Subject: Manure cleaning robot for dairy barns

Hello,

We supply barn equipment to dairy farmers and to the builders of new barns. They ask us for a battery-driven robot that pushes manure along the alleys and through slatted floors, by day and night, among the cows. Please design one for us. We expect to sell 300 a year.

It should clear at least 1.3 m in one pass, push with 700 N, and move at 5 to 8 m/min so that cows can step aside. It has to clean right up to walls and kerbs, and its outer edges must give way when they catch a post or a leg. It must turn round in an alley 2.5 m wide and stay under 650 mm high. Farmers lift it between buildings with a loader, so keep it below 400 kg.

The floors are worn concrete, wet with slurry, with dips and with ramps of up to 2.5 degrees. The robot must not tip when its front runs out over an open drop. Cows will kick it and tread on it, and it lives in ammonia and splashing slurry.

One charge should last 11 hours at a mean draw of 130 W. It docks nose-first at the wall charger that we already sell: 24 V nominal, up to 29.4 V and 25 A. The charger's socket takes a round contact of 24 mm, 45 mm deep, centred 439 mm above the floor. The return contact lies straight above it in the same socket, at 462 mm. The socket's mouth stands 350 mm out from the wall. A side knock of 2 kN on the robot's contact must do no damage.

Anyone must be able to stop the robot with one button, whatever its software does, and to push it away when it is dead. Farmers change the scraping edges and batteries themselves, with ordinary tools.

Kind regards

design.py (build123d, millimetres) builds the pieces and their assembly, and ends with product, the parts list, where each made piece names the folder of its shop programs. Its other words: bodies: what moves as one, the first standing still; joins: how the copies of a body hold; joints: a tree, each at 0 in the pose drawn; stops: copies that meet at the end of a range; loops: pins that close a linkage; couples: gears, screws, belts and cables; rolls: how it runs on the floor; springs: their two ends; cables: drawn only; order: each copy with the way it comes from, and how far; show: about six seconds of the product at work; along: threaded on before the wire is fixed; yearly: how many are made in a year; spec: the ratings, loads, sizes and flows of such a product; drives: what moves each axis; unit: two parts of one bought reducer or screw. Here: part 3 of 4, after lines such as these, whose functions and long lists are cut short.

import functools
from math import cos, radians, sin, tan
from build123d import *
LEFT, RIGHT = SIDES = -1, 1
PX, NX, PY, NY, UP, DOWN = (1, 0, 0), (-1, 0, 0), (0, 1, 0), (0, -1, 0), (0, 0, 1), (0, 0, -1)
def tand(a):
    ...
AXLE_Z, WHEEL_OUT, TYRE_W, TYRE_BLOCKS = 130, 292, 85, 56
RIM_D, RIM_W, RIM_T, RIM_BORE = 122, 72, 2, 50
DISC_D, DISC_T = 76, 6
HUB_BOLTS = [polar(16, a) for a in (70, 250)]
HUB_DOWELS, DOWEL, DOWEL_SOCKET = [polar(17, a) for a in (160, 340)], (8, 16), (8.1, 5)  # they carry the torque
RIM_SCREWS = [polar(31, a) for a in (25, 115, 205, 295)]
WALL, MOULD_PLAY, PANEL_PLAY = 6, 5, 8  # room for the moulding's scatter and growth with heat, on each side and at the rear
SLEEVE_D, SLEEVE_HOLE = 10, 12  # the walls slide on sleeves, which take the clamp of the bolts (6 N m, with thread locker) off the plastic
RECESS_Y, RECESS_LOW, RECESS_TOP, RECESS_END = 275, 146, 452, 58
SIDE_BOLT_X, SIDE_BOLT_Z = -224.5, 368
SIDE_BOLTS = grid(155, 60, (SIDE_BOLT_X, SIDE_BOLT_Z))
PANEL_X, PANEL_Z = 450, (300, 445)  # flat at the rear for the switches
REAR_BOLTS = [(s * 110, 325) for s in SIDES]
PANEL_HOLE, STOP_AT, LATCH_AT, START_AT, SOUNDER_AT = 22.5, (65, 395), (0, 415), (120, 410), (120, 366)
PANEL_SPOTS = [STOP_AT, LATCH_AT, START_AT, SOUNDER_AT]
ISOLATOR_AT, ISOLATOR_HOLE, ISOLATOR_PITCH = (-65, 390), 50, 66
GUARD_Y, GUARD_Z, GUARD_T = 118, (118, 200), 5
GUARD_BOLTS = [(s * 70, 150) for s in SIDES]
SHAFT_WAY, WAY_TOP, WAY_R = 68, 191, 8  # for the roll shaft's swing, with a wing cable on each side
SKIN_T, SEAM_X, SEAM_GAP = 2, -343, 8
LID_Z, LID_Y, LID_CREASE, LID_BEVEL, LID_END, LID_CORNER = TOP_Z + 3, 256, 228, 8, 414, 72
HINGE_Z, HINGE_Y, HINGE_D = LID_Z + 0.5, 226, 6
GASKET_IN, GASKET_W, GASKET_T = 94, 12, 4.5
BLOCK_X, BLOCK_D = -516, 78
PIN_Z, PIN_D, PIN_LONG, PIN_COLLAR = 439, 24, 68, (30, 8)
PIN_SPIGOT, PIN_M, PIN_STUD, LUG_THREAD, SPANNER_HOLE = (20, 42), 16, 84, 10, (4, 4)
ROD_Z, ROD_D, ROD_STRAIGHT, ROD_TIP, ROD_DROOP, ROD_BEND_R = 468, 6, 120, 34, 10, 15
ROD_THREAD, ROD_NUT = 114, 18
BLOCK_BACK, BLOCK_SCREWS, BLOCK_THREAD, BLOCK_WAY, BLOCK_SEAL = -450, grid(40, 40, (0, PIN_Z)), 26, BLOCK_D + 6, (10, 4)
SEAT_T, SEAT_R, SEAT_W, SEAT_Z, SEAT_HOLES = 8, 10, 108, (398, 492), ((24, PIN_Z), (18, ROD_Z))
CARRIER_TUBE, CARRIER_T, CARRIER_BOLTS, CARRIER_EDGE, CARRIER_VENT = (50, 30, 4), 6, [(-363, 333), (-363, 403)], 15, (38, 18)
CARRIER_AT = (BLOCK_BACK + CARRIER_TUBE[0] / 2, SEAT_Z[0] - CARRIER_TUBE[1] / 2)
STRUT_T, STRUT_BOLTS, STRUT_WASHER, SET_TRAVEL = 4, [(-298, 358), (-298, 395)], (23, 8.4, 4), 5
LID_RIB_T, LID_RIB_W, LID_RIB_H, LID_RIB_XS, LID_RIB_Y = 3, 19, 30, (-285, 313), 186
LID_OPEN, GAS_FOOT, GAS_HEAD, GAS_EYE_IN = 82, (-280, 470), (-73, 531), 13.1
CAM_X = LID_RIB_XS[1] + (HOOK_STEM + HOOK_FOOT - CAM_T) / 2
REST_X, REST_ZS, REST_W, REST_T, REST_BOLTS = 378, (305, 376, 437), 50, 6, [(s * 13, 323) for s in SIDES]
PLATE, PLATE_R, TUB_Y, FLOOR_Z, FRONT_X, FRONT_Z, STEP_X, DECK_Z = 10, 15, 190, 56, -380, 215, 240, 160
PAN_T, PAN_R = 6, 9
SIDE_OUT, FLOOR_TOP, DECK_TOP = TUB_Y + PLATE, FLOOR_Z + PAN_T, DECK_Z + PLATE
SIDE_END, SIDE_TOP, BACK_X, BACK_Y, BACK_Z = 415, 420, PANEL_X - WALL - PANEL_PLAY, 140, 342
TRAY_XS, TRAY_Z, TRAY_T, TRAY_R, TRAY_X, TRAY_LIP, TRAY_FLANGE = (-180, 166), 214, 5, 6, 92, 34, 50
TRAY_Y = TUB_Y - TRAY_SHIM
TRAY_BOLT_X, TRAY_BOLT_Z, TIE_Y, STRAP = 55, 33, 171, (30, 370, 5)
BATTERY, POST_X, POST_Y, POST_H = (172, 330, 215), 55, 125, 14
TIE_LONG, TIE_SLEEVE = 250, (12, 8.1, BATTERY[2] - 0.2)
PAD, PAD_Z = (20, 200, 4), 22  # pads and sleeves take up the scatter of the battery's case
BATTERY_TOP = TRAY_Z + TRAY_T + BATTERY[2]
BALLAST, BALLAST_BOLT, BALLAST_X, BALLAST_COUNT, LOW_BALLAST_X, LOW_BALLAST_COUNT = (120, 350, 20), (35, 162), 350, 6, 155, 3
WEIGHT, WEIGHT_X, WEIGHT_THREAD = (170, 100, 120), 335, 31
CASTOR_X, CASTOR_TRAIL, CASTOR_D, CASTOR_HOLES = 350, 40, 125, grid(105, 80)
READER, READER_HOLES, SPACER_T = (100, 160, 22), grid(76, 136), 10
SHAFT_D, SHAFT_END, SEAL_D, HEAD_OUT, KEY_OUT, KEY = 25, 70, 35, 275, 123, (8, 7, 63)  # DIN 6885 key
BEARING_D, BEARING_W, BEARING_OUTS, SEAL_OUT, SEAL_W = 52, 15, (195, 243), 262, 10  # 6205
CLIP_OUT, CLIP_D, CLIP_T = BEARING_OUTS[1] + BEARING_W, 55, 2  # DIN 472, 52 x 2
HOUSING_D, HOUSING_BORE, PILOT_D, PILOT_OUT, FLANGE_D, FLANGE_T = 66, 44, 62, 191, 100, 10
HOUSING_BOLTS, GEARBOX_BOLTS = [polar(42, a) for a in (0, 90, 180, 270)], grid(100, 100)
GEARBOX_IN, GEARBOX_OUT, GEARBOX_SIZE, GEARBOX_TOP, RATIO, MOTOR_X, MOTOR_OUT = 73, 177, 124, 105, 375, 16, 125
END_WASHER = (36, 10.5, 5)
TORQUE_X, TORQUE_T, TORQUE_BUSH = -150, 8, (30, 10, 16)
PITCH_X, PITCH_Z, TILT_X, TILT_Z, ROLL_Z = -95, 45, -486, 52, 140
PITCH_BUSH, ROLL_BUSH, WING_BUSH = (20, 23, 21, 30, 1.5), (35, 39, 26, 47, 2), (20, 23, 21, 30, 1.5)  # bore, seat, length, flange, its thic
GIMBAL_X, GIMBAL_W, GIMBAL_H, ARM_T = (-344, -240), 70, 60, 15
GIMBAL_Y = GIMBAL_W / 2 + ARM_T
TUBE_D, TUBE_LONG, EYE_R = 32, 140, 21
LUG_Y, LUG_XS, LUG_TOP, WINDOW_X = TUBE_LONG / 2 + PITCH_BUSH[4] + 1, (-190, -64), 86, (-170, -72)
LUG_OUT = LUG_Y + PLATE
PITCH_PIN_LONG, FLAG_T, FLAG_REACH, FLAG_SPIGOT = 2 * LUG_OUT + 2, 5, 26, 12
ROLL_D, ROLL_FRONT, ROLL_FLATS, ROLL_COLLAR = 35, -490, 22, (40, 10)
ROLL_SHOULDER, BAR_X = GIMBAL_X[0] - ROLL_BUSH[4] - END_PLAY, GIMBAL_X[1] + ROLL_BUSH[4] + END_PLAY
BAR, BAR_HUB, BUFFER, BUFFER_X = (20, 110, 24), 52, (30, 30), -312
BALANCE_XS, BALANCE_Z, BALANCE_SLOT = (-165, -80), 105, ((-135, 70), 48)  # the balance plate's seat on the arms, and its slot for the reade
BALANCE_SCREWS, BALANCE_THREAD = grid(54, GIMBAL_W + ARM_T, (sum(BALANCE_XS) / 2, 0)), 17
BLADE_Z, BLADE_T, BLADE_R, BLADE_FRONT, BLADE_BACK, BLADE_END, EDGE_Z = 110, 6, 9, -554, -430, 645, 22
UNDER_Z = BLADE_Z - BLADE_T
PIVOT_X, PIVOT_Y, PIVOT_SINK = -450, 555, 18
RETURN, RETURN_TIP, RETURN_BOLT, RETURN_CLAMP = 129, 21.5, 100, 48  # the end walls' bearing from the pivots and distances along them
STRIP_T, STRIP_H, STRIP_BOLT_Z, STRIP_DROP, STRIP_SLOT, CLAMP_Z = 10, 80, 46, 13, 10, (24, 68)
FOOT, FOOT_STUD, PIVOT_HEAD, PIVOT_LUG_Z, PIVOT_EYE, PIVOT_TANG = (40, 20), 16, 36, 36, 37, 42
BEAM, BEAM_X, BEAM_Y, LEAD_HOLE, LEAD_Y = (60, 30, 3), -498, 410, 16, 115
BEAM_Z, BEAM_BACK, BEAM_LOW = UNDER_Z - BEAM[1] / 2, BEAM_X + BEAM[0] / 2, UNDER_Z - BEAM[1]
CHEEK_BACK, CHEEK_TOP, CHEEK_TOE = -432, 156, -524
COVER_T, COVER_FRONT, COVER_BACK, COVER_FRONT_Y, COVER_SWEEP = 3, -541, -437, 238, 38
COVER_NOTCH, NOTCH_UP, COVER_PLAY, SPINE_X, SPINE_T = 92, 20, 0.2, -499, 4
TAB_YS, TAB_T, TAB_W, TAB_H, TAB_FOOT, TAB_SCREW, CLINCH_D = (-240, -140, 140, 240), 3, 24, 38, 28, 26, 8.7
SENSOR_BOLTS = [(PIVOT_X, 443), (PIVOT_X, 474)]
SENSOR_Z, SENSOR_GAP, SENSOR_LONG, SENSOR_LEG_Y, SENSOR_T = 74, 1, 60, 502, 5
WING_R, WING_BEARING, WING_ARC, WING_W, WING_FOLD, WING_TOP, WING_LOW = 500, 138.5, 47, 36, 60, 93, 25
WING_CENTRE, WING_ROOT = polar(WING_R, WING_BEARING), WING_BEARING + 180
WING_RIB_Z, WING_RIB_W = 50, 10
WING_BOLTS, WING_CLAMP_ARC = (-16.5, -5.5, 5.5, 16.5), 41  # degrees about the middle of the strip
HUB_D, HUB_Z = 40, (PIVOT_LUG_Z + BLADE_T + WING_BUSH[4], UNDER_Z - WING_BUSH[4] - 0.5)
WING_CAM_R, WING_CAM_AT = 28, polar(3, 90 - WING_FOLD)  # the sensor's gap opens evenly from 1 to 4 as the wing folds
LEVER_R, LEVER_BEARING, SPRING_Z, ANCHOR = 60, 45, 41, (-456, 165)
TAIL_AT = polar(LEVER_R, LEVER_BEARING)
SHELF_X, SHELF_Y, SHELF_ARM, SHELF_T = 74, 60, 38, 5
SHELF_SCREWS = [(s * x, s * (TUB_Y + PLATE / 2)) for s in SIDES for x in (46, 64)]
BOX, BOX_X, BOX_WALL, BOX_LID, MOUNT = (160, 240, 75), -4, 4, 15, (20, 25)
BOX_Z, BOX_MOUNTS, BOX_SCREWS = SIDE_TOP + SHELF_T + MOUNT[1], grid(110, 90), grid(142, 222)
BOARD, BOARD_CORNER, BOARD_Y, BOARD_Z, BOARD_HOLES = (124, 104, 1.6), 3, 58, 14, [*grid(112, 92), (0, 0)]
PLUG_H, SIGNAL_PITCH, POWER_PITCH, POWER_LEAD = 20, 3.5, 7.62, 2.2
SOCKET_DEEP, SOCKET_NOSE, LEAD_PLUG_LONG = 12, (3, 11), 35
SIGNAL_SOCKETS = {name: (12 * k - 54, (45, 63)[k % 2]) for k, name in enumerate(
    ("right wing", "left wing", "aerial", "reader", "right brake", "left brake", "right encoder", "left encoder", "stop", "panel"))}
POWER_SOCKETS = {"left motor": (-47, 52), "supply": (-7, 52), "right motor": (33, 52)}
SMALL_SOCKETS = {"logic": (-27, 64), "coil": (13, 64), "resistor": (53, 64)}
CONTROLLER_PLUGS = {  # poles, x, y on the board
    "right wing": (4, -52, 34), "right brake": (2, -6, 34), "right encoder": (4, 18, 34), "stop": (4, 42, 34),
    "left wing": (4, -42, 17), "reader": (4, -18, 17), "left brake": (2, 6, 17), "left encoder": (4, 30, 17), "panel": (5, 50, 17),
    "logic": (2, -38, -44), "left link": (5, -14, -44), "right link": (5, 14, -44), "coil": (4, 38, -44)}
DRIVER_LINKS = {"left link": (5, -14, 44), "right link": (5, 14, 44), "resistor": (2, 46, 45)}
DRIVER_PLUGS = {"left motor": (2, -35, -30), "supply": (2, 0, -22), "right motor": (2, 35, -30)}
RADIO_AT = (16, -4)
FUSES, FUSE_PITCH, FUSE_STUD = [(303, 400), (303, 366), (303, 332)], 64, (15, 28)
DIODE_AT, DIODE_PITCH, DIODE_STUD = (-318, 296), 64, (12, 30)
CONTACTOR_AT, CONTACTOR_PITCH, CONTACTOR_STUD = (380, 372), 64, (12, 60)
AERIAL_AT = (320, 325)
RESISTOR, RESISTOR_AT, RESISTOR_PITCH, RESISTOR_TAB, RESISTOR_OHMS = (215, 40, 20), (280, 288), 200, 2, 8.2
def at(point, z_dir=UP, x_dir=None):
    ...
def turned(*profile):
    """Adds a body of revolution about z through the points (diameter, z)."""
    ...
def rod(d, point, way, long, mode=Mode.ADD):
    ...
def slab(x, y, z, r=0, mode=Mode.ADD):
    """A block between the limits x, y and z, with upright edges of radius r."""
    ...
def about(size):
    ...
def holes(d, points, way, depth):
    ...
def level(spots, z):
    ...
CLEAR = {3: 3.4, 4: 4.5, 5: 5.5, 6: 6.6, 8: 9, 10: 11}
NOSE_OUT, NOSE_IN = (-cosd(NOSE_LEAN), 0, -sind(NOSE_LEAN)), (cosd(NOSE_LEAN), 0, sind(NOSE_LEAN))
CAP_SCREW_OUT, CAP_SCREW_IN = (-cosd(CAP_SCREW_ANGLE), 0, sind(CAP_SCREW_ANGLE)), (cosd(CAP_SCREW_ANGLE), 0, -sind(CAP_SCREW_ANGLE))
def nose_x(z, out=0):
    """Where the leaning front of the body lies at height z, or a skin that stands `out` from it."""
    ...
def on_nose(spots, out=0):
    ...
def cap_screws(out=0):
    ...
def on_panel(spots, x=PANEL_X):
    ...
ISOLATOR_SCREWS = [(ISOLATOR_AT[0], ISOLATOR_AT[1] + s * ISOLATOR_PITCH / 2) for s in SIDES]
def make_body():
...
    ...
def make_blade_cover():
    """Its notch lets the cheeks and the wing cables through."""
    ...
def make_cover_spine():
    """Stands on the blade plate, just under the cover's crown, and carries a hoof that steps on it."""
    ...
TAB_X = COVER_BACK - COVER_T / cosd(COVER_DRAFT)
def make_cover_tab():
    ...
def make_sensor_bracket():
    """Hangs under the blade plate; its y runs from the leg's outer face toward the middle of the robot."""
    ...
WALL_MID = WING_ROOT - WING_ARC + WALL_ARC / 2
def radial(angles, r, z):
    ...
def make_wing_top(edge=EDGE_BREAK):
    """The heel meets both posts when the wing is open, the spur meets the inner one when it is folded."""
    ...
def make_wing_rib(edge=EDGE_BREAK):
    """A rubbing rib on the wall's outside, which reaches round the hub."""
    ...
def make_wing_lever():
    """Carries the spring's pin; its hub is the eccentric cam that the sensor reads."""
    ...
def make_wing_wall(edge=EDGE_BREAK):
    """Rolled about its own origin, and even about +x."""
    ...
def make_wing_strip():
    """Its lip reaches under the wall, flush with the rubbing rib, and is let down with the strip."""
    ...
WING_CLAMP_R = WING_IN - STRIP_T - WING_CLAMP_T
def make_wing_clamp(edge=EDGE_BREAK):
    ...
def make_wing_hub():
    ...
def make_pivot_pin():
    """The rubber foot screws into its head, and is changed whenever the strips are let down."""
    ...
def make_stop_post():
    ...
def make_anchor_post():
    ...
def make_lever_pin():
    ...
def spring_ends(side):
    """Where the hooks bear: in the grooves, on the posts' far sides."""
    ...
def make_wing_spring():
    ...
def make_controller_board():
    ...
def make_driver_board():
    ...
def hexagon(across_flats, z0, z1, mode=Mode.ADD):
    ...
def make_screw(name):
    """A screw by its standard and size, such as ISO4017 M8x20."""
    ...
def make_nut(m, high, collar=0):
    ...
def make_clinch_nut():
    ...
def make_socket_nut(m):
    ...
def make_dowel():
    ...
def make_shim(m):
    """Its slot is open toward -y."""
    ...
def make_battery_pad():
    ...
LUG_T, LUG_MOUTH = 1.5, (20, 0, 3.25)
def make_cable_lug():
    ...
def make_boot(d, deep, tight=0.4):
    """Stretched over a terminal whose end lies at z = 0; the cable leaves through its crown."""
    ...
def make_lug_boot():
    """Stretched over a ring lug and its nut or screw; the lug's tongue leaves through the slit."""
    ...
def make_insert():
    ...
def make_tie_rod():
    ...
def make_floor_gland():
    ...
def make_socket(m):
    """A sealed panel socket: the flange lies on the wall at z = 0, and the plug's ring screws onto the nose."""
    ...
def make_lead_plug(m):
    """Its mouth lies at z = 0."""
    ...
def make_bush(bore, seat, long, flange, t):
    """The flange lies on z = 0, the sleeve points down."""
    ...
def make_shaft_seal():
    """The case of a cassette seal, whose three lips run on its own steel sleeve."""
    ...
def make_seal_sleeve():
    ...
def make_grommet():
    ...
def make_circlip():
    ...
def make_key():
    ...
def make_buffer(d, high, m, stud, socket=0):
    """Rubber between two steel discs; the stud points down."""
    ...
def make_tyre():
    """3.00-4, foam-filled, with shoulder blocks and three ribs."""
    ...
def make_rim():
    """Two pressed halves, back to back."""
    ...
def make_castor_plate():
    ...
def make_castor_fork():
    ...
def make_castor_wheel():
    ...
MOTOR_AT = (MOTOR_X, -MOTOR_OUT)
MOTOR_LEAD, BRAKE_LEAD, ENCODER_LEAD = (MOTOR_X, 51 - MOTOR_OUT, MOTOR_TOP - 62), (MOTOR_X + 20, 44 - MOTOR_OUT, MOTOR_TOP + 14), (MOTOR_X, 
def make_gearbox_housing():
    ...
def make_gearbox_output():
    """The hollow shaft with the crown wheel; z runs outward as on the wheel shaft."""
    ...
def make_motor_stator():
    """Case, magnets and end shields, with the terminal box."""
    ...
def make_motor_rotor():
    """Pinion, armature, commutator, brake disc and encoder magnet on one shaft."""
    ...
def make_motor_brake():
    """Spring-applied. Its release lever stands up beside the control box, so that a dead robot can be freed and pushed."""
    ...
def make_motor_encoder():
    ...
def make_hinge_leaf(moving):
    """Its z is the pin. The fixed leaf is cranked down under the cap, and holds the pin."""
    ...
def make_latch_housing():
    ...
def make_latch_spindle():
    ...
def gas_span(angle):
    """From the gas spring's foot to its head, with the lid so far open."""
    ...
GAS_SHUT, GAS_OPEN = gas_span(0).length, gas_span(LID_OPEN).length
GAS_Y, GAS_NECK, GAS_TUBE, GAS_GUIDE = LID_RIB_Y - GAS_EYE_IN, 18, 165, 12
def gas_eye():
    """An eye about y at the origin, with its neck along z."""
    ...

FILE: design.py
def make_gas_rod():
    piston = GAS_OPEN - GAS_NECK - GAS_TUBE + GAS_GUIDE
    with BuildPart() as gas_rod:
        gas_eye()
        turned((0, GAS_NECK), (6, GAS_NECK), (6, piston), (12.9, piston), (12.9, piston + 5), (0, piston + 5))
    return gas_rod.part


def make_gas_tube():
    mouth = GAS_NECK + GAS_TUBE
    with BuildPart() as tube:
        gas_eye()
        turned((0, GAS_NECK), (15, GAS_NECK), (15, mouth), (6.1, mouth), (6.1, mouth - GAS_GUIDE), (13, mouth - GAS_GUIDE), (13, GAS_NECK + 4), (0, GAS_NECK + 4))
    return tube.part

def make_gas_stud():
    z0, z1 = GAS_EYE_IN - 5.1, GAS_EYE_IN + 5.1
    with BuildPart() as stud:
        turned((0, -14), (8, -14), (8, z1), (12, z1), (12, z1 + 1.3), (0, z1 + 1.3))
        hexagon(13, 0, z0)
    return stud.part


# Bought electrics

def make_battery():
    (x, y, z) = BATTERY
    with BuildPart() as battery:
        slab(about(x - 4), about(y - 4), (0, z - 26), 8)
        fillet(battery.faces().sort_by(Axis.Z)[0].edges(), 6)
        slab(about(x), about(y), (z - 26, z), 6)
        for s in SIDES:
            rod(18, (POST_X, s * POST_Y, z), UP, POST_H)
            slab((-60, -25), sorted((s * 40, s * 140)), (z - 8, z), 8, Mode.SUBTRACT)  # grips
    return battery.part


def socket_spots(sockets, y):
    return [(x, y, z) for x, z in sockets.values()]


BOSSES = [(x, y + s * BOARD_Y) for s in SIDES for x, y in BOARD_HOLES]


def make_control_box():
    (x, y, z), t = BOX, BOX_WALL
    with BuildPart() as box:
        slab(about(x), about(y), (0, z), 8)
        slab(about(x - 2 * t), about(y - 2 * t), (t, z), 4, Mode.SUBTRACT)
        for p in level(BOX_SCREWS, t):
            rod(12, p, UP, z - t)
        for p in level(BOSSES, t):
            rod(8, p, UP, BOARD_Z - t)
        holes(4, level(BOX_SCREWS, z), DOWN, 14)
        holes(3, level(BOSSES, BOARD_Z), DOWN, 9)
        holes(CLEAR[6], level(BOX_MOUNTS, 0), UP, t)
        holes(12.2, socket_spots(SIGNAL_SOCKETS, y / 2), NY, t)
        holes(12.2, socket_spots(SMALL_SOCKETS, -y / 2), PY, t)
        holes(20.2, socket_spots(POWER_SOCKETS, -y / 2), PY, t)
    return box.part


def make_box_lid():
    (x, y, _), t = BOX, BOX_WALL
    with BuildPart() as lid:
        slab(about(x), about(y), (0, BOX_LID), 8)
        slab(about(x - 2 * t), about(y - 2 * t), (0, BOX_LID - t), 4, Mode.SUBTRACT)
        for p in level(BOX_SCREWS, 0):
            rod(12, p, UP, BOX_LID - t)
        holes(CLEAR[4], level(BOX_SCREWS, 0), UP, BOX_LID)
    return lid.part


def make_plug(poles, pitch):
    """A board header with its plug in it; the rib is the key."""
    long, deep = poles * pitch + 1.4, 4 + pitch
    with BuildPart() as plug:
        slab(about(long), about(deep), (0, 9))
        slab(about(long - 1.4), about(deep - 1), (9, PLUG_H))
        slab((-long / 2 + 1, -long / 2 + 2.5), (0, deep / 2 + 1), (4, 14))
    return plug.part


def make_fuse_holder():
    with BuildPart() as holder:
        slab(about(FUSE_PITCH + 12), about(26), (0, 4), 5)
        slab(about(FUSE_PITCH - 14), about(26), (4, 18), 3)
        for s in SIDES:
            rod(9, (s * FUSE_STUD[0], 0, 18), UP, FUSE_STUD[1] - 18)
        holes(CLEAR[5], [(s * FUSE_PITCH / 2, 0, 0) for s in SIDES], UP, 4)
    return holder.part


def make_charge_diode():
    """Potted on an insulated metal base."""
    with BuildPart() as diode:
        slab(about(DIODE_PITCH + 12), about(36), (0, 4), 5)
        slab(about(DIODE_PITCH - 14), about(36), (4, 20), 4)
        for s in SIDES:
            rod(10, (s * DIODE_STUD[0], 0, 20), UP, DIODE_STUD[1] - 20)
        holes(CLEAR[5], [(s * DIODE_PITCH / 2, 0, 0) for s in SIDES], UP, 4)
    return diode.part


RESISTOR_BODY = RESISTOR_PITCH - 20


def make_brake_resistor():
    long, wide, high = RESISTOR
    with BuildPart() as resistor:
        slab(about(long), about(wide), (0, RESISTOR_TAB), 3)
        slab(about(RESISTOR_BODY), about(wide), (RESISTOR_TAB, high))
        holes(CLEAR[5], [(s * RESISTOR_PITCH / 2, 0, 0) for s in SIDES], UP, RESISTOR_TAB)
    return resistor.part


def make_contactor():
    with BuildPart() as contactor:
        slab(about(24), about(CONTACTOR_PITCH + 12), (0, 4), 5)
        slab(about(46), about(50), (0, 48), 8)
        for s in SIDES:
            rod(10, (s * CONTACTOR_STUD[0], -CONTACTOR_STUD[0], 48), UP, CONTACTOR_STUD[1] - 48)
        slab(about(12), (11, 19), (48, 54))  # coil plug
        holes(CLEAR[5], [(0, s * CONTACTOR_PITCH / 2, 0) for s in SIDES], UP, 4)
    return contactor.part


ISOLATOR_DEEP, STOP_DEEP, START_DEEP = 50, 56, 46


def make_isolator():
    with BuildPart() as isolator:
        slab(about(56), about(ISOLATOR_PITCH + 14), (0, 5), 10)
        turned((0, 10 - ISOLATOR_DEEP), (ISOLATOR_HOLE - 2, 10 - ISOLATOR_DEEP), (ISOLATOR_HOLE - 2, 9), (36, 14), (0, 14))
        slab(about(44), about(10), (14, 30), 4)
        for s in SIDES:
            rod(10, (s * 12, 0, -ISOLATOR_DEEP), UP, 10)
        holes(CLEAR[5], [(0, s * ISOLATOR_PITCH / 2, 0) for s in SIDES], UP, 5)
    return isolator.part


def make_stop_button():
    with BuildPart() as button:
        turned((0, -STOP_DEEP), (20, -STOP_DEEP), (20, -20), (22, -20), (22, 0), (30, 0), (30, 10), (20, 10), (20, 18), (40, 18), (40, 29, 7), (0, 32))
    return button.part


def make_panel_unit(*head):
    """A start button or sounder for a hole of 22, by the points of its head."""
    with BuildPart() as unit:
        turned((0, -START_DEEP), (20, -START_DEEP), (20, -20), (22, -20), (22, 0), (30, 0), *head)
    return unit.part


def make_tag_reader():
    with BuildPart() as reader:
        slab(about(READER[0]), about(READER[1]), (0, READER[2]), 8)
        holes(CLEAR[6], level(READER_HOLES, 0), UP, READER[2])
    return reader.part


def make_aerial():
    with BuildPart() as aerial:
        turned((0, -18), (12, -18), (12, 0), (26, 0), (26, 8), (14, 14), (11, 55, 3), (0, 55))
    return aerial.part


def make_wing_sensor():
    """Its tail is a socket for a lead plug."""
    with BuildPart() as sensor:
        rod(12, (0, 0, 0), UP, SENSOR_LONG)
    return sensor.part


# Places

def hub(side, out=0, spot=(0, 0), way=1):
    """On a wheel's axis, or beside it, with z outward (way = 1) or inward."""
    return at((0, 0, AXLE_Z), (0, side, 0), (-side, 0, 0)) * Pos(*spot, out) * Rot(90 - 90 * way, 0, 0)


def drive(side):
    return Pos(0, 0, AXLE_Z) * Rot(0, 0, 90 + 90 * side)


def motor(side):
    return drive(side) * Pos(*MOTOR_AT)


def wing(side, spot=(0, 0), z=0, turn=0):
    """By a place and a bearing on the left wing."""
    return Pos(PIVOT_X + spot[0], side * (PIVOT_Y - spot[1]), z) * Rot(0, 0, -side * turn)


def wing_plate(side, z, turn=0, t=BLADE_T):
    """A flat piece of a wing, which is turned over on the right."""
    return wing(side, z=z + t / 2, turn=turn) * Rot(90 + 90 * side, 0, 0)


def wing_arc(side):
    return wing(side, WING_CENTRE, turn=WALL_MID)


def heads(points, way, lift=0):
    """Screws, washers or nuts that stand on the points, or so far off them, and face that way."""
    return [at(Vector(p) + Vector(way) * lift, way) for p in points]


def side_heads(spots, out, way=1, sides=SIDES):
    return [place for s in sides for place in heads(on_side(spots, s * out), (0, s * way, 0))]


def post(battery, side):
    return TRAY_XS[battery] + POST_X * (1 - 2 * battery), side * POST_Y, BATTERY_TOP + POST_H


def contactor(end, out=0):
    return CONTACTOR_AT[0] + end * CONTACTOR_STUD[0], CONTACTOR_STUD[1] - TUB_Y + out, CONTACTOR_AT[1] + CONTACTOR_STUD[0]


def diode(end, out=0):
    return DIODE_AT[0] + end * DIODE_STUD[0], DIODE_STUD[1] - TUB_Y + out, DIODE_AT[1]


def isolator(end, out=0):
    return PANEL_X - ISOLATOR_DEEP - out, ISOLATOR_AT[0] + end * 12, ISOLATOR_AT[1]


def box_point(x, y, z):
    return BOX_X + x, y, BOX_Z + z


def plug_point(plugs, name, board_y, up=0):
    _, x, y = plugs[name]
    return box_point(x, board_y + y, BOARD_Z + BOARD[2] + up)


def plug_places(poles):
    return [Pos(plug_point(plugs, n, y)) for plugs, y in ((CONTROLLER_PLUGS, BOARD_Y), (DRIVER_LINKS, -BOARD_Y)) for n in plugs if plugs[n][0] == poles]


def socket_places(sockets, side, out=0):
    """On an end wall of the box or so far out from it; places inside it face inward."""
    return heads([box_point(*p) for p in socket_spots(sockets, side * (BOX[1] / 2 + out))], (0, -side if out < 0 else side, 0))


def small_sockets(out=0):
    return socket_places({n: p for n, p in SIGNAL_SOCKETS.items() if n != "aerial"}, RIGHT, out) + socket_places(SMALL_SOCKETS, LEFT, out)


def aerial_socket(out=0):
    return socket_places({"aerial": SIGNAL_SOCKETS["aerial"]}, RIGHT, out)[0]


def pin_places(out=0, ahead=0):
    """On the left lug of each hinge of the link."""
    return [at((x - ahead, -LUG_OUT - out, z), NY, PX) for x, z in HINGES]


WASHER_T, LOCK_T = 1.6, 2
BALANCE_TOP = BALANCE_Z + BALLAST[2]
BALLAST_STACKS = [(BALLAST_X, DECK_TOP, BALLAST_COUNT), (LOW_BALLAST_X, BALANCE_TOP, LOW_BALLAST_COUNT)]
BALLAST_TOP, LOW_BALLAST_TOP = (z + count * BALLAST[2] for _, z, count in BALLAST_STACKS)
HINGES = [(PITCH_X, PITCH_Z), (TILT_X, TILT_Z)]
TIES = [(x, y) for x in TRAY_XS for _, y in TIE_HOLES]
READER_Z = FLOOR_Z - SPACER_T - READER[2]
SENSOR_FACE = PIVOT_Y - WING_CAM_AT[1] - WING_CAM_R - SENSOR_GAP
SENSOR_PLUG = SENSOR_FACE - SENSOR_LONG + SOCKET_NOSE[1] - SOCKET_NOSE[0]
SLEEVE_END = PANEL_X + PANEL_PLAY
PIN_LUG, ROD_LUG = (BLOCK_X + PIN_STUD, 0, PIN_Z), (BLOCK_BACK + ROD_NUT, 0, ROD_Z)
ROD_X = ROD_LUG[0] + 10
GAS_ENDS = on_side([GAS_FOOT, GAS_HEAD], GAS_Y)

if __name__ == "__main__":
    screw = make_screw
    washer, small_washer, tie_rod, grommet = make_ring(16, 8.4, WASHER_T), make_ring(12, 6.4, WASHER_T), make_tie_rod(), make_grommet()
    lock_nut = {5: make_nut(5, 4.7, 1.5), 6: make_nut(6, 5.2, 1.8), 8: make_nut(8, 6.8, 2.4)}
    thin_nut, panel_nut, insert, clinch_nut, dowel = make_nut(12, 6), make_nut(22, 6), make_insert(), make_clinch_nut(), make_dowel()
    lock_washer, socket_nut = {8: make_ring(13.5, 8.7, LOCK_T), 10: make_ring(16.6, 10.7, LOCK_T)}, {m: make_socket_nut(m) for m in (12, 20)}
    strut_washer, sealing_washer, torque_bush, shim = make_ring(*STRUT_WASHER), make_ring(11, 6.7, 1), make_ring(*TORQUE_BUSH), {m: make_shim(m) for m in (8, 10)}
    weight, carrier_plate, arm, strut, lid_rib = make_counterweight(), make_carrier_plate(), make_gimbal_arm(), make_hinge_strut(), make_lid_rib()
    gas_stud, cable_lug, rod_nut, battery_pad, tie_sleeve = make_gas_stud(), make_cable_lug(), make_nut(ROD_D, ROD_NUT), make_battery_pad(), make_ring(*TIE_SLEEVE)
    side_plate, bracket, lug, tray, strap = make_side_plate(), make_body_bracket(), make_gimbal_lug(), make_battery_tray(), make_battery_strap()
    ballast, battery, fuse_holder, mount = make_ballast_plate(), make_battery(), make_fuse_holder(), make_buffer(*MOUNT, 6, 10, 8)
    housing, shaft, key, end_washer, disc = make_bearing_housing(), make_wheel_shaft(), make_key(), make_end_washer(), make_hub_disc()
    outer_ring, inner_ring = make_ring(BEARING_D, 34.2, BEARING_W), make_ring(33.6, SHAFT_D, BEARING_W)
    outer_spacer, inner_spacer, circlip, seal, seal_sleeve = make_outer_spacer(), make_inner_spacer(), make_circlip(), make_shaft_seal(), make_seal_sleeve()
    gear_spacer, torque_arm, hinge_tube, pin_flag, blade_lug = make_gear_spacer(), make_torque_arm(), make_hinge_tube(), make_pin_flag(), make_blade_lug()
    tyre, rim, gearbox, output = make_tyre(), make_rim(), make_gearbox_housing(), make_gearbox_output()
    stator, rotor, brake, encoder = make_motor_stator(), make_motor_rotor(), make_motor_brake(), make_motor_encoder()
    pitch_bush, roll_bush, wing_bush = make_bush(*PITCH_BUSH), make_bush(*ROLL_BUSH), make_bush(*WING_BUSH)
    pitch_pin, buffer, cheek, end_wall, pivot_lug, tab = make_pitch_pin(), make_buffer(*BUFFER, 8, BUFFER_STUD), make_cheek(), make_end_wall(), make_pivot_lug(), make_cover_tab()
    wing_top, wing_rib, wing_wall, wing_strip, wing_clamp = make_wing_top(), make_wing_rib(), make_wing_wall(), make_wing_strip(), make_wing_clamp()
    wing_hub, pivot_pin, stop_post, anchor_post, lever_pin = make_wing_hub(), make_pivot_pin(), make_stop_post(), make_anchor_post(), make_lever_pin()
    spring, sensor, sensor_bracket, wing_lever, foot = make_wing_spring(), make_wing_sensor(), make_sensor_bracket(), make_wing_lever(), make_buffer(*FOOT, 8, FOOT_STUD)
    sleeve, rear_sleeve = (make_ring(SLEEVE_D, 8.4, long) for long in (WALL + MOULD_PLAY, SLEEVE_END - BACK_X))
    socket, lead_plug = ({m: make(m) for m in (12, 20)} for make in (make_socket, make_lead_plug))
    post_boot, stud_boot, switch_boot, lug_boot = make_boot(18, POST_H - 1), make_boot(10, 9), make_boot(20, 24, 1.2), make_lug_boot()
    plug = {poles: make_plug(poles, SIGNAL_PITCH) for poles in (2, 4, 5)}
    power_plug = make_plug(2, POWER_PITCH)
    hinge = at((SEAM_X, 0, HINGE_Z), NY, PX)
    panel = lambda spot, x=PANEL_X: at((x, *spot), PX, PY)
    left_plate = lambda spot: at((spot[0], -TUB_Y, spot[1]), PY, PX)

    assembly = Compound(children=[
        Pos() * make_pan(),  # Pan-1
        Pos() * make_deck(),  # Deck-1
        *[Pos(0, y, 0) * side_plate for y in (-SIDE_OUT, TUB_Y)],  # Side plate
        *[Pos(SIDE_BOLT_X, s * SIDE_OUT, SIDE_BOLT_Z) * Rot(0, 0, 90 + 90 * s) * bracket for s in SIDES],  # Body bracket
        *[Pos(0, y, 0) * lug for y in (-LUG_OUT, LUG_Y)],  # Gimbal lug
        *[Pos(x, 0, z + k * BALLAST[2]) * ballast for x, z, count in BALLAST_STACKS for k in range(count)],  # Ballast plate
        *[p * lock_washer[10] for p in heads(level(BALLAST_BOLTS, BALLAST_TOP) + level(LOW_BALLAST_BOLTS, LOW_BALLAST_TOP), UP)],  # Ballast washer
        *[p * screw("ISO4017 M10x160") for p in heads(level(BALLAST_BOLTS, BALLAST_TOP), UP, LOCK_T)],  # Ballast bolt
        *[p * screw("ISO4017 M10x80") for p in heads(level(LOW_BALLAST_BOLTS, LOW_BALLAST_TOP), UP, LOCK_T)],  # Low ballast bolt
        *[Pos(WEIGHT_X, s * BALLAST_BOLT[1], DECK_Z) * weight for s in SIDES],  # Counterweight
        *[Pos(x, 0, TRAY_Z) * tray for x in TRAY_XS],  # Battery tray
        *[at(p, (0, s, 0), (-s, 0, 0)) * shim[8] for s in SIDES for p in on_side(TRAY_BOLTS, s * TRAY_Y)],  # Tray shim
        *[p * screw("ISO4017 M8x16") for p in side_heads(TRAY_BOLTS, TRAY_Y - TRAY_T, -1)],  # Tray bolt
        *[at((x + s * (TRAY_X - TRAY_T), 0, TRAY_Z + PAD_Z), (-s, 0, 0), UP) * battery_pad for x in TRAY_XS for s in SIDES],  # Battery pad
        *[Pos(x, 0, TRAY_Z + TRAY_T) * Rot(0, 0, 180 * k) * battery for k, x in enumerate(TRAY_XS)],  # Battery
        *[Pos(x, 0, BATTERY_TOP) * strap for x in TRAY_XS],  # Battery strap
        *[Pos(p) * tie_rod for p in level(TIES, TRAY_Z - 12 + TIE_LONG)],  # Tie rod
        *[Pos(p) * tie_sleeve for p in level(TIES, TRAY_Z + TRAY_T)],  # Tie sleeve
        *[p * lock_nut[8] for p in heads(level(TIES, TRAY_Z), DOWN) + heads(level(TIES, BATTERY_TOP + STRAP[2]), UP)],  # Tie nut
        *[Pos(post(k, s)) * post_boot for k in (0, 1) for s in SIDES],  # Post boot
        Pos(CASTOR_X, 0, 0) * make_castor_plate(),  # Castor plate-1
        Pos(CASTOR_X, 0, 0) * make_castor_fork(),  # Castor fork-1
        at((CASTOR_X + CASTOR_TRAIL, 0, CASTOR_D / 2), PY) * make_castor_wheel(),  # Castor wheel-1
        *[p * lock_washer[10] for p in heads(level(CASTOR_BOLTS, DECK_Z - 5), DOWN)],  # Castor washer
        *[p * screw("ISO4017 M10x16") for p in heads(level(CASTOR_BOLTS, DECK_Z - 5), DOWN, LOCK_T)],  # Castor bolt

        *[hub(s) * housing for s in SIDES],  # Bearing housing
        *[p * lock_washer[8] for p in side_heads(round_axle(HOUSING_BOLTS), SIDE_OUT + FLANGE_T)],  # Housing washer
        *[p * screw("ISO4762 M8x20") for p in side_heads(round_axle(HOUSING_BOLTS), SIDE_OUT + FLANGE_T + LOCK_T)],  # Housing screw
        *[hub(s, out) * outer_ring for s in SIDES for out in BEARING_OUTS],  # Bearing outer ring
        *[hub(s, out) * inner_ring for s in SIDES for out in BEARING_OUTS],  # Bearing inner ring
        *[hub(s, BEARING_OUTS[0] + BEARING_W) * outer_spacer for s in SIDES],  # Outer spacer
        *[hub(s, BEARING_OUTS[0] + BEARING_W) * inner_spacer for s in SIDES],  # Inner spacer
        *[hub(s, CLIP_OUT) * circlip for s in SIDES],  # Circlip
        *[hub(s, SEAL_OUT) * seal for s in SIDES],  # Shaft seal
        *[hub(s, SEAL_OUT) * seal_sleeve for s in SIDES],  # Seal sleeve
        *[hub(s) * shaft for s in SIDES],  # Wheel shaft
        *[hub(s) * key for s in SIDES],  # Key
        *[hub(s, OUTPUT_IN, way=-1) * end_washer for s in SIDES],  # End washer
        *[hub(s, OUTPUT_IN - END_WASHER[2], way=-1) * lock_washer[10] for s in SIDES],  # Lock washer
        *[hub(s, OUTPUT_IN - END_WASHER[2] - LOCK_T, way=-1) * screw("ISO4017 M10x25") for s in SIDES],  # End bolt
        *[hub(s, OUTPUT_OUT) * gear_spacer for s in SIDES],  # Gear spacer
        *[hub(s, FACE_OUT + DOWEL_SOCKET[1] - 0.3, p, -1) * dowel for s in SIDES for p in HUB_DOWELS],  # Hub dowel
        *[hub(s, WHEEL_OUT) * tyre for s in SIDES],  # Tyre
        *[hub(s, WHEEL_OUT) * rim for s in SIDES],  # Rim
        *[hub(s, FACE_OUT) * disc for s in SIDES],  # Hub disc
        *[hub(s, FACE_OUT + DISC_T, p) * screw("ISO4017 M10x16") for s in SIDES for p in HUB_BOLTS],  # Hub bolt
        *[hub(s, FACE_OUT + DISC_T, p) * screw("ISO4762 M6x20") for s in SIDES for p in RIM_SCREWS],  # Rim screw
        *[hub(s, WHEEL_OUT - RIM_T, p, -1) * Rot(0, 0, 65 + 90 * k) * lock_nut[6] for s in SIDES for k, p in enumerate(RIM_SCREWS)],  # Rim nut
        *[drive(s) * gearbox for s in SIDES],  # Gearbox housing
        *[hub(s) * output for s in SIDES],  # Gearbox output
        *[motor(s) * stator for s in SIDES],  # Motor stator
        *[motor(s) * rotor for s in SIDES],  # Motor rotor
        *[motor(s) * brake for s in SIDES],  # Motor brake
        *[motor(s) * encoder for s in SIDES],  # Motor encoder
        *[at((0, s * GEARBOX_OUT, AXLE_Z), (0, s, 0), PX) * torque_arm for s in SIDES],  # Torque arm
        *[p * screw("ISO10642 M8x25") for p in side_heads(round_axle(GEARBOX_BOLTS), GEARBOX_OUT + TORQUE_T)],  # Gearbox bolt
        *[p * torque_bush for p in side_heads([(TORQUE_X, AXLE_Z)], TUB_Y, -1)],  # Torque bush
        *[p * lock_washer[10] for p in side_heads([(TORQUE_X, AXLE_Z)], TUB_Y - TORQUE_BUSH[2], -1)],  # Torque washer
        *[p * screw("ISO4017 M10x30") for p in side_heads([(TORQUE_X, AXLE_Z)], TUB_Y - TORQUE_BUSH[2] - LOCK_T, -1)],  # Torque bolt

        Pos(0, 0, ROLL_Z) * make_gimbal_block(),  # Gimbal block-1
        *[Pos(0, y, 0) * arm for y in (-GIMBAL_Y, GIMBAL_W / 2)],  # Gimbal arm
        *[at(p, PY) * hinge_tube for p in on_side(HINGES)],  # Hinge tube
        *[p * pitch_bush for spot in HINGES for p in side_heads([spot], TUBE_LONG / 2)],  # Pitch bush
        *[at((x, 0, ROLL_Z), way) * roll_bush for x, way in zip(GIMBAL_X, (NX, PX))],  # Roll bush
        *[p * pitch_pin for p in pin_places()],  # Pitch pin
        *[p * pin_flag for p in pin_places()],  # Pin flag
        *[p * lock_washer[8] for p in pin_places(FLAG_T, FLAG_REACH)],  # Pin washer
        *[p * screw("ISO4762 M8x16") for p in pin_places(FLAG_T + LOCK_T, FLAG_REACH)],  # Pin screw
        at((0, 0, ROLL_Z), PX, PY) * make_roll_shaft(),  # Roll shaft-1
        *[Pos(0, y, 0) * cheek for y in (-ROLL_FLATS / 2 - ARM_T, ROLL_FLATS / 2)],  # Cheek
        at((BAR_X, 0, ROLL_Z), PX, PY) * make_stop_bar(),  # Stop bar-1
        at((BAR_X + BAR[0], 0, ROLL_Z), PX) * end_washer,  # End washer-3
        at((BAR_X + BAR[0] + END_WASHER[2], 0, ROLL_Z), PX) * lock_washer[10],  # Lock washer-3
        at((BAR_X + BAR[0] + END_WASHER[2] + LOCK_T, 0, ROLL_Z), PX) * screw("ISO4017 M10x25"),  # End bolt-3
        *[Pos(p) * buffer for p in level(BUFFER_SPOTS, FLOOR_TOP)],  # Buffer
        Pos(0, 0, BALANCE_Z) * make_balance_plate(),  # Balance plate-1
        *[p * lock_washer[8] for p in heads(level(BALANCE_SCREWS, BALANCE_TOP), UP)],  # Balance washer
        *[p * screw("ISO4762 M8x35") for p in heads(level(BALANCE_SCREWS, BALANCE_TOP), UP, LOCK_T)],  # Balance screw

        Pos() * make_blade_plate(),  # Blade plate-1
        Pos(BEAM_X, 0, BEAM_Z) * make_blade_beam(),  # Blade beam-1
        *[Pos(0, y, 0) * blade_lug for y in (-LUG_OUT, LUG_Y)],  # Blade lug
        Pos() * make_cover_spine(),  # Cover spine-1
        *[wing(s, turn=RETURN) * Rot(90, 0, 0) * end_wall for s in SIDES],  # End wall
        *[wing_plate(s, PIVOT_LUG_Z, RETURN) * pivot_lug for s in SIDES],  # Pivot lug
        *[Pos(TAB_X, y, BLADE_Z) * tab for y in TAB_YS],  # Cover tab
        *[p * clinch_nut for p in heads(cover_screws(-COVER_T - TAB_T), -Vector(COVER_OUT))],  # Tab nut
        Pos() * make_blade_strip(),  # Blade strip-1
        Pos() * make_blade_clamp(),  # Blade clamp-1
        *[at(p, -Vector(way)) * screw("ISO7380 M8x25") for p, way in strip_bolts()],  # Strip screw
        Pos() * make_blade_cover(),  # Blade cover-1
        *[p * small_washer for p in heads(cover_screws(COVER_PLAY), COVER_OUT)],  # Cover washer
        *[p * screw("ISO7380 M6x12") for p in heads(cover_screws(COVER_PLAY + WASHER_T), COVER_OUT)],  # Cover screw
        *[p * grommet for p in heads(LEAD_HOLES, PX)],  # Grommet
        *[wing(s) * pivot_pin for s in SIDES],  # Pivot pin
        *[wing(s, z=FOOT[1]) * Rot(180, 0, 0) * foot for s in SIDES],  # Pivot foot
        *[wing(s, z=BLADE_Z) * screw("ISO10642 M8x25") for s in SIDES],  # Pivot screw

        *[Pos(p) * stop_post for p in level(mirrored(STOP_POSTS), UNDER_Z)],  # Stop post
        *[Pos(p) * anchor_post for p in level(mirrored([ANCHOR]), UNDER_Z)],  # Anchor post
        *[Pos(p) * screw("ISO7380 M8x20") for p in level(mirrored([*STOP_POSTS, ANCHOR]), BLADE_Z)],  # Post screw
        *[Pos(PIVOT_X, s * SENSOR_LEG_Y, UNDER_Z) * Rot(0, 0, 90 + 90 * s) * sensor_bracket for s in SIDES],  # Sensor bracket
        *[Pos(p) * screw("ISO7380 M8x25") for p in level(mirrored(SENSOR_BOLTS), BLADE_Z)],  # Bracket screw
        *[p * lock_nut[8] for p in heads(level(mirrored(SENSOR_BOLTS), UNDER_Z - SENSOR_T), DOWN)],  # Bracket nut
        *[p * sensor for p in side_heads([(PIVOT_X, SENSOR_Z)], SENSOR_FACE, -1)],  # Wing sensor
        *[p * lead_plug[12] for p in side_heads([(PIVOT_X, SENSOR_Z)], SENSOR_PLUG, -1)],  # Sensor plug
        *[at((PIVOT_X, s * y, SENSOR_Z), (0, s * way, 0), PX) * thin_nut for s in SIDES for y, way in ((SENSOR_LEG_Y, 1), (SENSOR_LEG_Y - SENSOR_T, -1))],  # Sensor nut
        *[at(a, b - a, UP) * spring for a, b in map(spring_ends, SIDES)],  # Wing spring

        *[wing(s) * wing_hub for s in SIDES],  # Wing hub
        *[wing(s, z=z) * Rot(turn, 0, 0) * wing_bush for s in SIDES for z, turn in zip(HUB_Z, (180, 0))],  # Wing bush
        *[wing_plate(s, WING_TOP) * wing_top for s in SIDES],  # Wing top
        *[wing_plate(s, WING_RIB_Z) * wing_rib for s in SIDES],  # Wing rib
        *[wing_plate(s, SENSOR_Z - PLATE / 2, t=PLATE) * wing_lever for s in SIDES],  # Wing lever
        *[wing(s, TAIL_AT, SENSOR_Z + PLATE / 2) * lever_pin for s in SIDES],  # Lever pin
        *[wing_arc(s) * wing_wall for s in SIDES],  # Wing wall
        *[wing_arc(s) * wing_strip for s in SIDES],  # Wing strip
        *[wing_arc(s) * wing_clamp for s in SIDES],  # Wing clamp
        *[wing_arc(s) * at(p, -Vector(way)) * screw("ISO7380 M6x20") for s in SIDES for p, way in radial(WING_BOLTS, WING_CLAMP_R - 0.03, STRIP_BOLT_Z)],  # Wing screw

        Pos() * make_body(),  # Body-1
        *[p * sleeve for p in side_heads(SIDE_BOLTS, RECESS_Y, -1)],  # Body sleeve
        *[p * rear_sleeve for p in heads(on_panel(REAR_BOLTS, BACK_X), PX)],  # Rear sleeve
        *[p * washer for p in side_heads(SIDE_BOLTS, RECESS_Y) + heads(on_panel(REAR_BOLTS, SLEEVE_END), PX)],  # Body washer
        *[p * screw("ISO4017 M8x20") for p in side_heads(SIDE_BOLTS, RECESS_Y + WASHER_T)],  # Body bolt
        *[p * screw("ISO4017 M8x35") for p in heads(on_panel(REAR_BOLTS, SLEEVE_END), PX, WASHER_T)],  # Rear bolt
        at((nose_x(ROLL_Z), 0, ROLL_Z), NOSE_OUT, NY) * make_shaft_guard(),  # Shaft guard-1
        *[p * screw("ISO7380 M6x20") for p in heads(on_nose(GUARD_BOLTS, GUARD_T), NOSE_OUT)],  # Guard screw
        *[p * lock_nut[6] for p in heads(on_nose(GUARD_BOLTS, -WALL), NOSE_IN)],  # Guard nut
        *[p * insert for p in heads(cap_screws(-0.3), CAP_SCREW_OUT)],  # Insert
        Pos() * make_nose_cap(),  # Nose cap-1
        *[p * screw("ISO7380 M5x8") for p in heads(cap_screws(SKIN_T), CAP_SCREW_OUT)],  # Cap screw
        hinge * make_hinge_leaf(False),  # Fixed leaf-1
        hinge * make_hinge_leaf(True),  # Lid leaf-1
        Pos() * make_lid(),  # Lid-1
        Pos(0, 0, LID_Z - GASKET_T) * make_lid_gasket(),  # Lid gasket-1
        *[Pos(LID_RIB_X, s * LID_RIB_Y, LID_Z) * Rot(0, 0, 90 - 90 * s) * lid_rib for s in SIDES],  # Lid rib
        Pos(LID_RIB_XS[1], 0, LID_Z) * Rot(0, 0, 90) * make_cross_rib(),  # Cross rib-1
        at((LID_RIB_XS[1], *LATCH_AT), NY, PX) * make_lid_hook(),  # Lid hook-1
        Pos() * make_hinge_gutter(),  # Hinge gutter-1
        *[Pos(0, y, 0) * strut for y in (-TUB_Y, TUB_Y - STRUT_T)],  # Hinge strut
        *[p * strut_washer for p in side_heads(STRUT_BOLTS, TUB_Y - STRUT_T, -1)],  # Strut washer
        *[p * screw("ISO4017 M8x16") for p in side_heads(STRUT_BOLTS, TUB_Y - STRUT_T - STRUT_WASHER[2], -1)],  # Strut bolt
        at(GAS_ENDS[0], gas_span(0), gas_span(0).cross(Vector(NY))) * make_gas_rod(),  # Gas rod-1
        at(GAS_ENDS[1], -gas_span(0), gas_span(0).cross(Vector(PY))) * make_gas_tube(),  # Gas tube-1
        *[p * gas_stud for p in heads(GAS_ENDS, NY, -GAS_EYE_IN)],  # Gas stud
        *[at(Vector(p) + Vector(PY) * (GAS_EYE_IN + t), PY, PX) * lock_nut[8] for p, t in zip(GAS_ENDS, (STRUT_T, LID_RIB_T))],  # Gas nut
        Pos() * make_latch_rest(),  # Latch rest-1
        *[p * washer for p in heads(on_panel(REST_BOLTS, BACK_X - PLATE), NX, REST_T)],  # Rest washer
        *[p * screw("ISO4017 M8x16") for p in heads(on_panel(REST_BOLTS, BACK_X - PLATE), NX, REST_T + WASHER_T)],  # Rest bolt
        panel(LATCH_AT) * make_latch_housing(),  # Latch housing-1
        panel(LATCH_AT) * make_latch_spindle(),  # Latch spindle-1
        panel(LATCH_AT, CAM_X) * make_latch_cam(),  # Latch cam-1
        at((CAM_X, *LATCH_AT), NX) * screw("ISO7380 M5x10"),  # Cam screw-1
        Pos(on_side([CARRIER_AT])[0]) * make_carrier_tube(),  # Carrier tube-1
        *[Pos(0, y, 0) * carrier_plate for y in (-TRAY_Y, CARRIER_Y)],  # Carrier plate
        *[at(p, (0, s, 0), (-s, 0, 0)) * shim[10] for s in SIDES for p in on_side(CARRIER_BOLTS, s * TRAY_Y)],  # Carrier shim
        *[p * lock_washer[10] for p in side_heads(CARRIER_BOLTS, CARRIER_Y, -1)],  # Carrier washer
        *[p * screw("ISO4017 M10x20") for p in side_heads(CARRIER_BOLTS, CARRIER_Y - LOCK_T, -1)],  # Carrier bolt
        Pos() * make_block_seat(),  # Block seat-1
        Pos() * make_contact_block(),  # Contact block-1
        Pos() * make_block_seal(),  # Block seal-1
        *[p * washer for p in heads(on_panel(BLOCK_SCREWS, BLOCK_BACK + SEAT_T), PX)],  # Block washer
        *[p * screw("ISO4762 M8x30") for p in heads(on_panel(BLOCK_SCREWS, BLOCK_BACK + SEAT_T), PX, WASHER_T)],  # Block screw
        at((BLOCK_X, 0, PIN_Z), NX, DOWN) * make_charging_pin(),  # Charging pin-1
        Pos(ROD_X, 0, ROD_Z) * make_contact_rod(),  # Contact rod-1
        *[at((x, 0, ROD_Z), way, PY) * rod_nut for x, way in ((BLOCK_X, NX), (BLOCK_BACK, PX))],  # Rod nut
        *[at(p, PX, NY) * cable_lug for p in (PIN_LUG, ROD_LUG)],  # Cable lug
        at(PIN_LUG, PX) * Pos(0, 0, LUG_T) * screw("ISO4017 M6x10"),  # Lug screw-1
        at(ROD_LUG, PX) * Pos(0, 0, LUG_T) * make_nut(6, 5.2),  # Lug nut-1
        *[at(p, PX, NY) * lug_boot for p in (PIN_LUG, ROD_LUG)],  # Lug boot

        panel(STOP_AT) * make_stop_button(),  # Stop button-1
        panel(START_AT) * make_panel_unit((30, 9), (22, 9), (22, 12), (0, 12)),  # Start button-1
        panel(SOUNDER_AT) * make_panel_unit((30, 16, 5), (0, 18)),  # Sounder-1
        *[p * panel_nut for p in heads(on_panel(PANEL_SPOTS), NX, WALL)],  # Panel nut
        *[p * switch_boot for p in heads(on_panel([STOP_AT]), NX, STOP_DEEP) + heads(on_panel([START_AT, SOUNDER_AT]), NX, START_DEEP)],  # Switch boot
        panel(ISOLATOR_AT) * make_isolator(),  # Isolator-1
        *[p * screw("ISO7380 M5x20") for p in heads(on_panel(ISOLATOR_SCREWS), PX, 5)],  # Isolator screw
        *[p * lock_nut[5] for p in heads(on_panel(ISOLATOR_SCREWS), NX, WALL)],  # Isolator nut
        left_plate(FUSES[0]) * fuse_holder,  # Main fuse-1
        left_plate(FUSES[1]) * fuse_holder,  # Charge fuse-1
        left_plate(FUSES[2]) * fuse_holder,  # Logic fuse-1
        left_plate(DIODE_AT) * make_charge_diode(),  # Charge diode-1
        left_plate(CONTACTOR_AT) * make_contactor(),  # Contactor-1
        *[p * screw("ISO7380 M5x12") for p in side_heads(FUSE_SCREWS + CONTACTOR_SCREWS + DIODE_SCREWS, TUB_Y - 4, -1, [LEFT])],  # Switchgear screw
        *[p * stud_boot for p in heads(map(isolator, SIDES), NX) + heads([*map(contactor, SIDES), *map(diode, SIDES)], PY)],  # Stud boot
        at((RESISTOR_AT[0], -SIDE_OUT, RESISTOR_AT[1]), NY, PX) * make_brake_resistor(),  # Brake resistor-1
        *[p * screw("ISO7380 M5x12") for p in side_heads(RESISTOR_SCREWS, SIDE_OUT + RESISTOR_TAB, 1, [LEFT])],  # Resistor screw
        at((AERIAL_AT[0], SIDE_OUT, AERIAL_AT[1]), PY) * make_aerial(),  # Aerial-1
        at((AERIAL_AT[0], TUB_Y, AERIAL_AT[1]), NY) * thin_nut,  # Aerial nut-1
        Pos(0, 0, FLOOR_Z - SPACER_T) * make_reader_spacer(),  # Reader spacer-1
        Pos(0, 0, READER_Z) * make_tag_reader(),  # Tag reader-1
        *[p * screw("ISO7380 M6x40") for p in heads(level(READER_HOLES, READER_Z), DOWN)],  # Reader screw
        Pos(0, 0, FLOOR_TOP) * make_floor_gland(),  # Floor gland-1
        Pos(0, 0, SIDE_TOP) * make_box_shelf(),  # Box shelf-1
        *[Pos(p) * small_washer for p in level(SHELF_SCREWS, SIDE_TOP + SHELF_T)],  # Shelf washer
        *[Pos(p) * screw("ISO4762 M6x16") for p in level(SHELF_SCREWS, SIDE_TOP + SHELF_T + WASHER_T)],  # Shelf screw
        *[Pos(p) * mount for p in level(MOUNT_HOLES, SIDE_TOP + SHELF_T)],  # Box mount
        Pos(BOX_X, 0, BOX_Z) * make_control_box(),  # Control box-1
        *[Pos(p) * sealing_washer for p in level(MOUNT_HOLES, BOX_Z + BOX_WALL)],  # Sealing washer
        *[Pos(p) * screw("ISO7380 M6x12") for p in level(MOUNT_HOLES, BOX_Z + BOX_WALL + 1)],  # Mount screw
        *[p * socket[12] for p in small_sockets()],  # Small socket
        aerial_socket() * socket[12],  # Aerial socket-1
        *[p * socket[20] for p in socket_places(POWER_SOCKETS, LEFT)],  # Large socket
        *[p * socket_nut[12] for p in [*small_sockets(-BOX_WALL), aerial_socket(-BOX_WALL)]],  # Small socket nut
        *[p * socket_nut[20] for p in socket_places(POWER_SOCKETS, LEFT, -BOX_WALL)],  # Large socket nut
        *[p * lead_plug[12] for p in small_sockets(SOCKET_NOSE[0])],  # Small lead plug
        aerial_socket(SOCKET_NOSE[0]) * lead_plug[12],  # Aerial plug-1
        *[p * lead_plug[20] for p in socket_places(POWER_SOCKETS, LEFT, SOCKET_NOSE[0])],  # Large lead plug
        Pos(box_point(0, -BOARD_Y, BOARD_Z)) * make_driver_board(),  # Driver board-1
        Pos(box_point(0, BOARD_Y, BOARD_Z)) * make_controller_board(),  # Controller board-1
        *[Pos(box_point(*p)) * screw("ISO7045 M3x8") for p in level(BOSSES, BOARD_Z + BOARD[2])],  # Board screw
        *[p * plug[2] for p in plug_places(2)],  # Two pole plug
        *[p * plug[4] for p in plug_places(4)],  # Four pole plug
        *[p * plug[5] for p in plug_places(5)],  # Five pole plug
        *[Pos(plug_point(DRIVER_PLUGS, n, -BOARD_Y)) * power_plug for n in DRIVER_PLUGS],  # Power plug
        Pos(box_point(0, 0, BOX[2])) * make_box_lid(),  # Box lid-1
        *[Pos(box_point(*p)) * screw("ISO7045 M4x25") for p in level(BOX_SCREWS, BOX[2] + BOX_LID)],  # Box screw
    ])


# Cables

def cable(d, colour, *corners, on=()):
    """Runs straight between the corners and rounds each; the first corners are tied to the bodies in `on`, the rest to the chassis."""
    p, bodies = [Vector(c) for c in corners], [*on, *["chassis"] * len(corners)]
    ways = [(b - a).normalized() for a, b in zip(p, p[1:])]
    marks = [(bodies[0], p[0], ways[0])]
    for body, corner, a, b in zip(bodies[1:], p[1:], ways, ways[1:]):
        reach = 3.1 * d * tand(a.get_angle(b) / 2)
        marks += [(body, corner - a * reach, a), (body, corner + b * reach, b)]
    marks.append(("chassis", p[-1], ways[-1]))
    return {"d": d, "finish": f"{colour} rubber", "through": [[body, [round(v, 2) for v in point], [round(v, 3) for v in way]] for body, point, way in marks]}


def on_drive(side, point):
    return tuple((drive(side) * Pos(point)).position)


def raised(point, z):
    return point[0], point[1], z


SOCKETS, RISER_Y, CROSS_X = SIGNAL_SOCKETS | POWER_SOCKETS | SMALL_SOCKETS, 181, 52


def socket_point(name, out, dx=0):
    """On a socket's axis, so far out from the box's wall."""
    x, z = SOCKETS[name]
    return box_point(x + dx, (RIGHT if name in SIGNAL_SOCKETS else LEFT) * (BOX[1] / 2 + out), z)


def riser(name, low, out=RISER_Y, dx=0):
    """Up beside the box from the height `low`, and into the lead's plug."""
    end, top = socket_point(name, SOCKET_NOSE[0] + LEAD_PLUG_LONG, dx), socket_point(name, out - BOX[1] / 2, dx)
    return [raised(top, low), top, end]


def pigtail(d, colour, name, plug, dx=0):
    """Inside the box, from a socket onto its plug on a board."""
    start = socket_point(name, -SOCKET_DEEP, dx)
    return cable(d, colour, start, raised(plug, start[2]), plug)


def controller(name, dx=0):
    x, y, z = plug_point(CONTROLLER_PLUGS, name, BOARD_Y, PLUG_H)
    return x + dx, y, z


def driver(name, dx=0):
    x, y, z = plug_point(DRIVER_PLUGS, name, -BOARD_Y, PLUG_H)
    return x + dx, y, z


LANES = {"left encoder": 408, "right encoder": 396, "left brake": 372, "right brake": 360, "reader": 348, "aerial": 336, "right wing": 205, "left wing": 198}  # heights


def loom(name):
    """The signal loom crosses under the shelf, behind the right motor."""
    return [(CROSS_X, SHELF_Y, LANES[name]), (CROSS_X, RISER_Y, LANES[name]), *riser(name, LANES[name])]


def motor_signal(side, name, lead, drop_y):
    x, y, z = on_drive(side, lead)
    return cable(4, "grey", (x, y, z), (x, side * drop_y, z), (x, side * drop_y, LANES[name]), *loom(name))


def motor_power(side, name, low, rise_x):
    """Round the front of the left motor, and up beside the shelf's arm."""
    (x, y, z), (_, top, end) = on_drive(side, MOTOR_LEAD), riser(name, low)
    return cable(6.5, "black", (x, y, z), (x, y, low), (-60, y, low), (-60, -150, low), (rise_x, -RISER_Y, low), (rise_x, -RISER_Y, SIDE_TOP + 20), top, end)


def wing_cable(side, name):
    """Through the beam, up beside a cheek and along the roll shaft, then in a free loop to the tub."""
    z, beside, behind, inside = LANES[name], SHAFT_WAY / 2 - 4, CHEEK_BACK - 12, FRONT_X + PAN_T + 17
    on_blade = [(PIVOT_X, SENSOR_PLUG - LEAD_PLUG_LONG, SENSOR_Z), (PIVOT_X, BEAM_Y + 14, SENSOR_Z), (BEAM_X, BEAM_Y + 14, BEAM_Z), (BEAM_X, LEAD_Y, BEAM_Z), (behind, LEAD_Y, BEAM_Z), (behind, beside, BEAM_Z)]
    on_yoke, in_tub = [(behind, beside, ROLL_Z), (inside, beside, ROLL_Z)], [(inside, 150, ROLL_Z), (-320, 150, z), (-130, 150, z)]
    return cable(4, "grey", *[(x, side * y, high) for x, y, high in on_blade + on_yoke + in_tub], *[(-130, 140, z)] * (side == LEFT), *riser(name, z),
                 on=["blade"] * len(on_blade) + ["yoke"] * len(on_yoke))


def over_battery(side, name, z, out=RISER_Y, dx=0):
    """Forward over the rear battery, inboard of the lifting ear, and up into the box."""
    return [(260, side * 150, z), (150, side * 150, z), (110, side * out, z), *riser(name, z, out, dx)]


def panel_cable(name, colour, spot, deep, z):
    """From a switch on the panel, along the right side."""
    x = PANEL_X - deep
    return cable(4, colour, (x, *spot), (x - 28, *spot), (x - 28, spot[0], z), *over_battery(RIGHT, name, z))


def fuse(k, end, out=0):
    return FUSES[k][0] + end * FUSE_STUD[0], FUSE_STUD[1] - TUB_Y + out, FUSES[k][1]


def lug_lead(lug):
    """Out of a lug in the nose, and rearward out of the block's seat."""
    return [(lug[0] + LUG_MOUTH[2] + back, -LUG_MOUTH[0] - out, lug[2]) for back, out in ((0, 0), (0, 16), (40, 16))]


def link(name):
    a, b = controller(name), plug_point(DRIVER_LINKS, name, -BOARD_Y, PLUG_H)
    return cable(4, "grey", a, raised(a, a[2] + 18), raised(b, b[2] + 18), b)


COIL = (CONTACTOR_AT[0], 54 - TUB_Y, CONTACTOR_AT[1] - 15)
LOGIC_RETURN, DRIVER_RETURN = controller("logic", SIGNAL_PITCH / 2), driver("supply", POWER_PITCH / 2)
RADIO = box_point(RADIO_AT[0], BOARD_Y + RADIO_AT[1], BOARD_Z + BOARD[2])
SUPPLY_Y, MINUS_RISER = TUB_Y + 7, riser("supply", 0, TUB_Y + 7, -3)[1:]
RESISTOR_Y, RESISTOR_END = SIDE_OUT + 13, RESISTOR_AT[0] - RESISTOR_BODY / 2
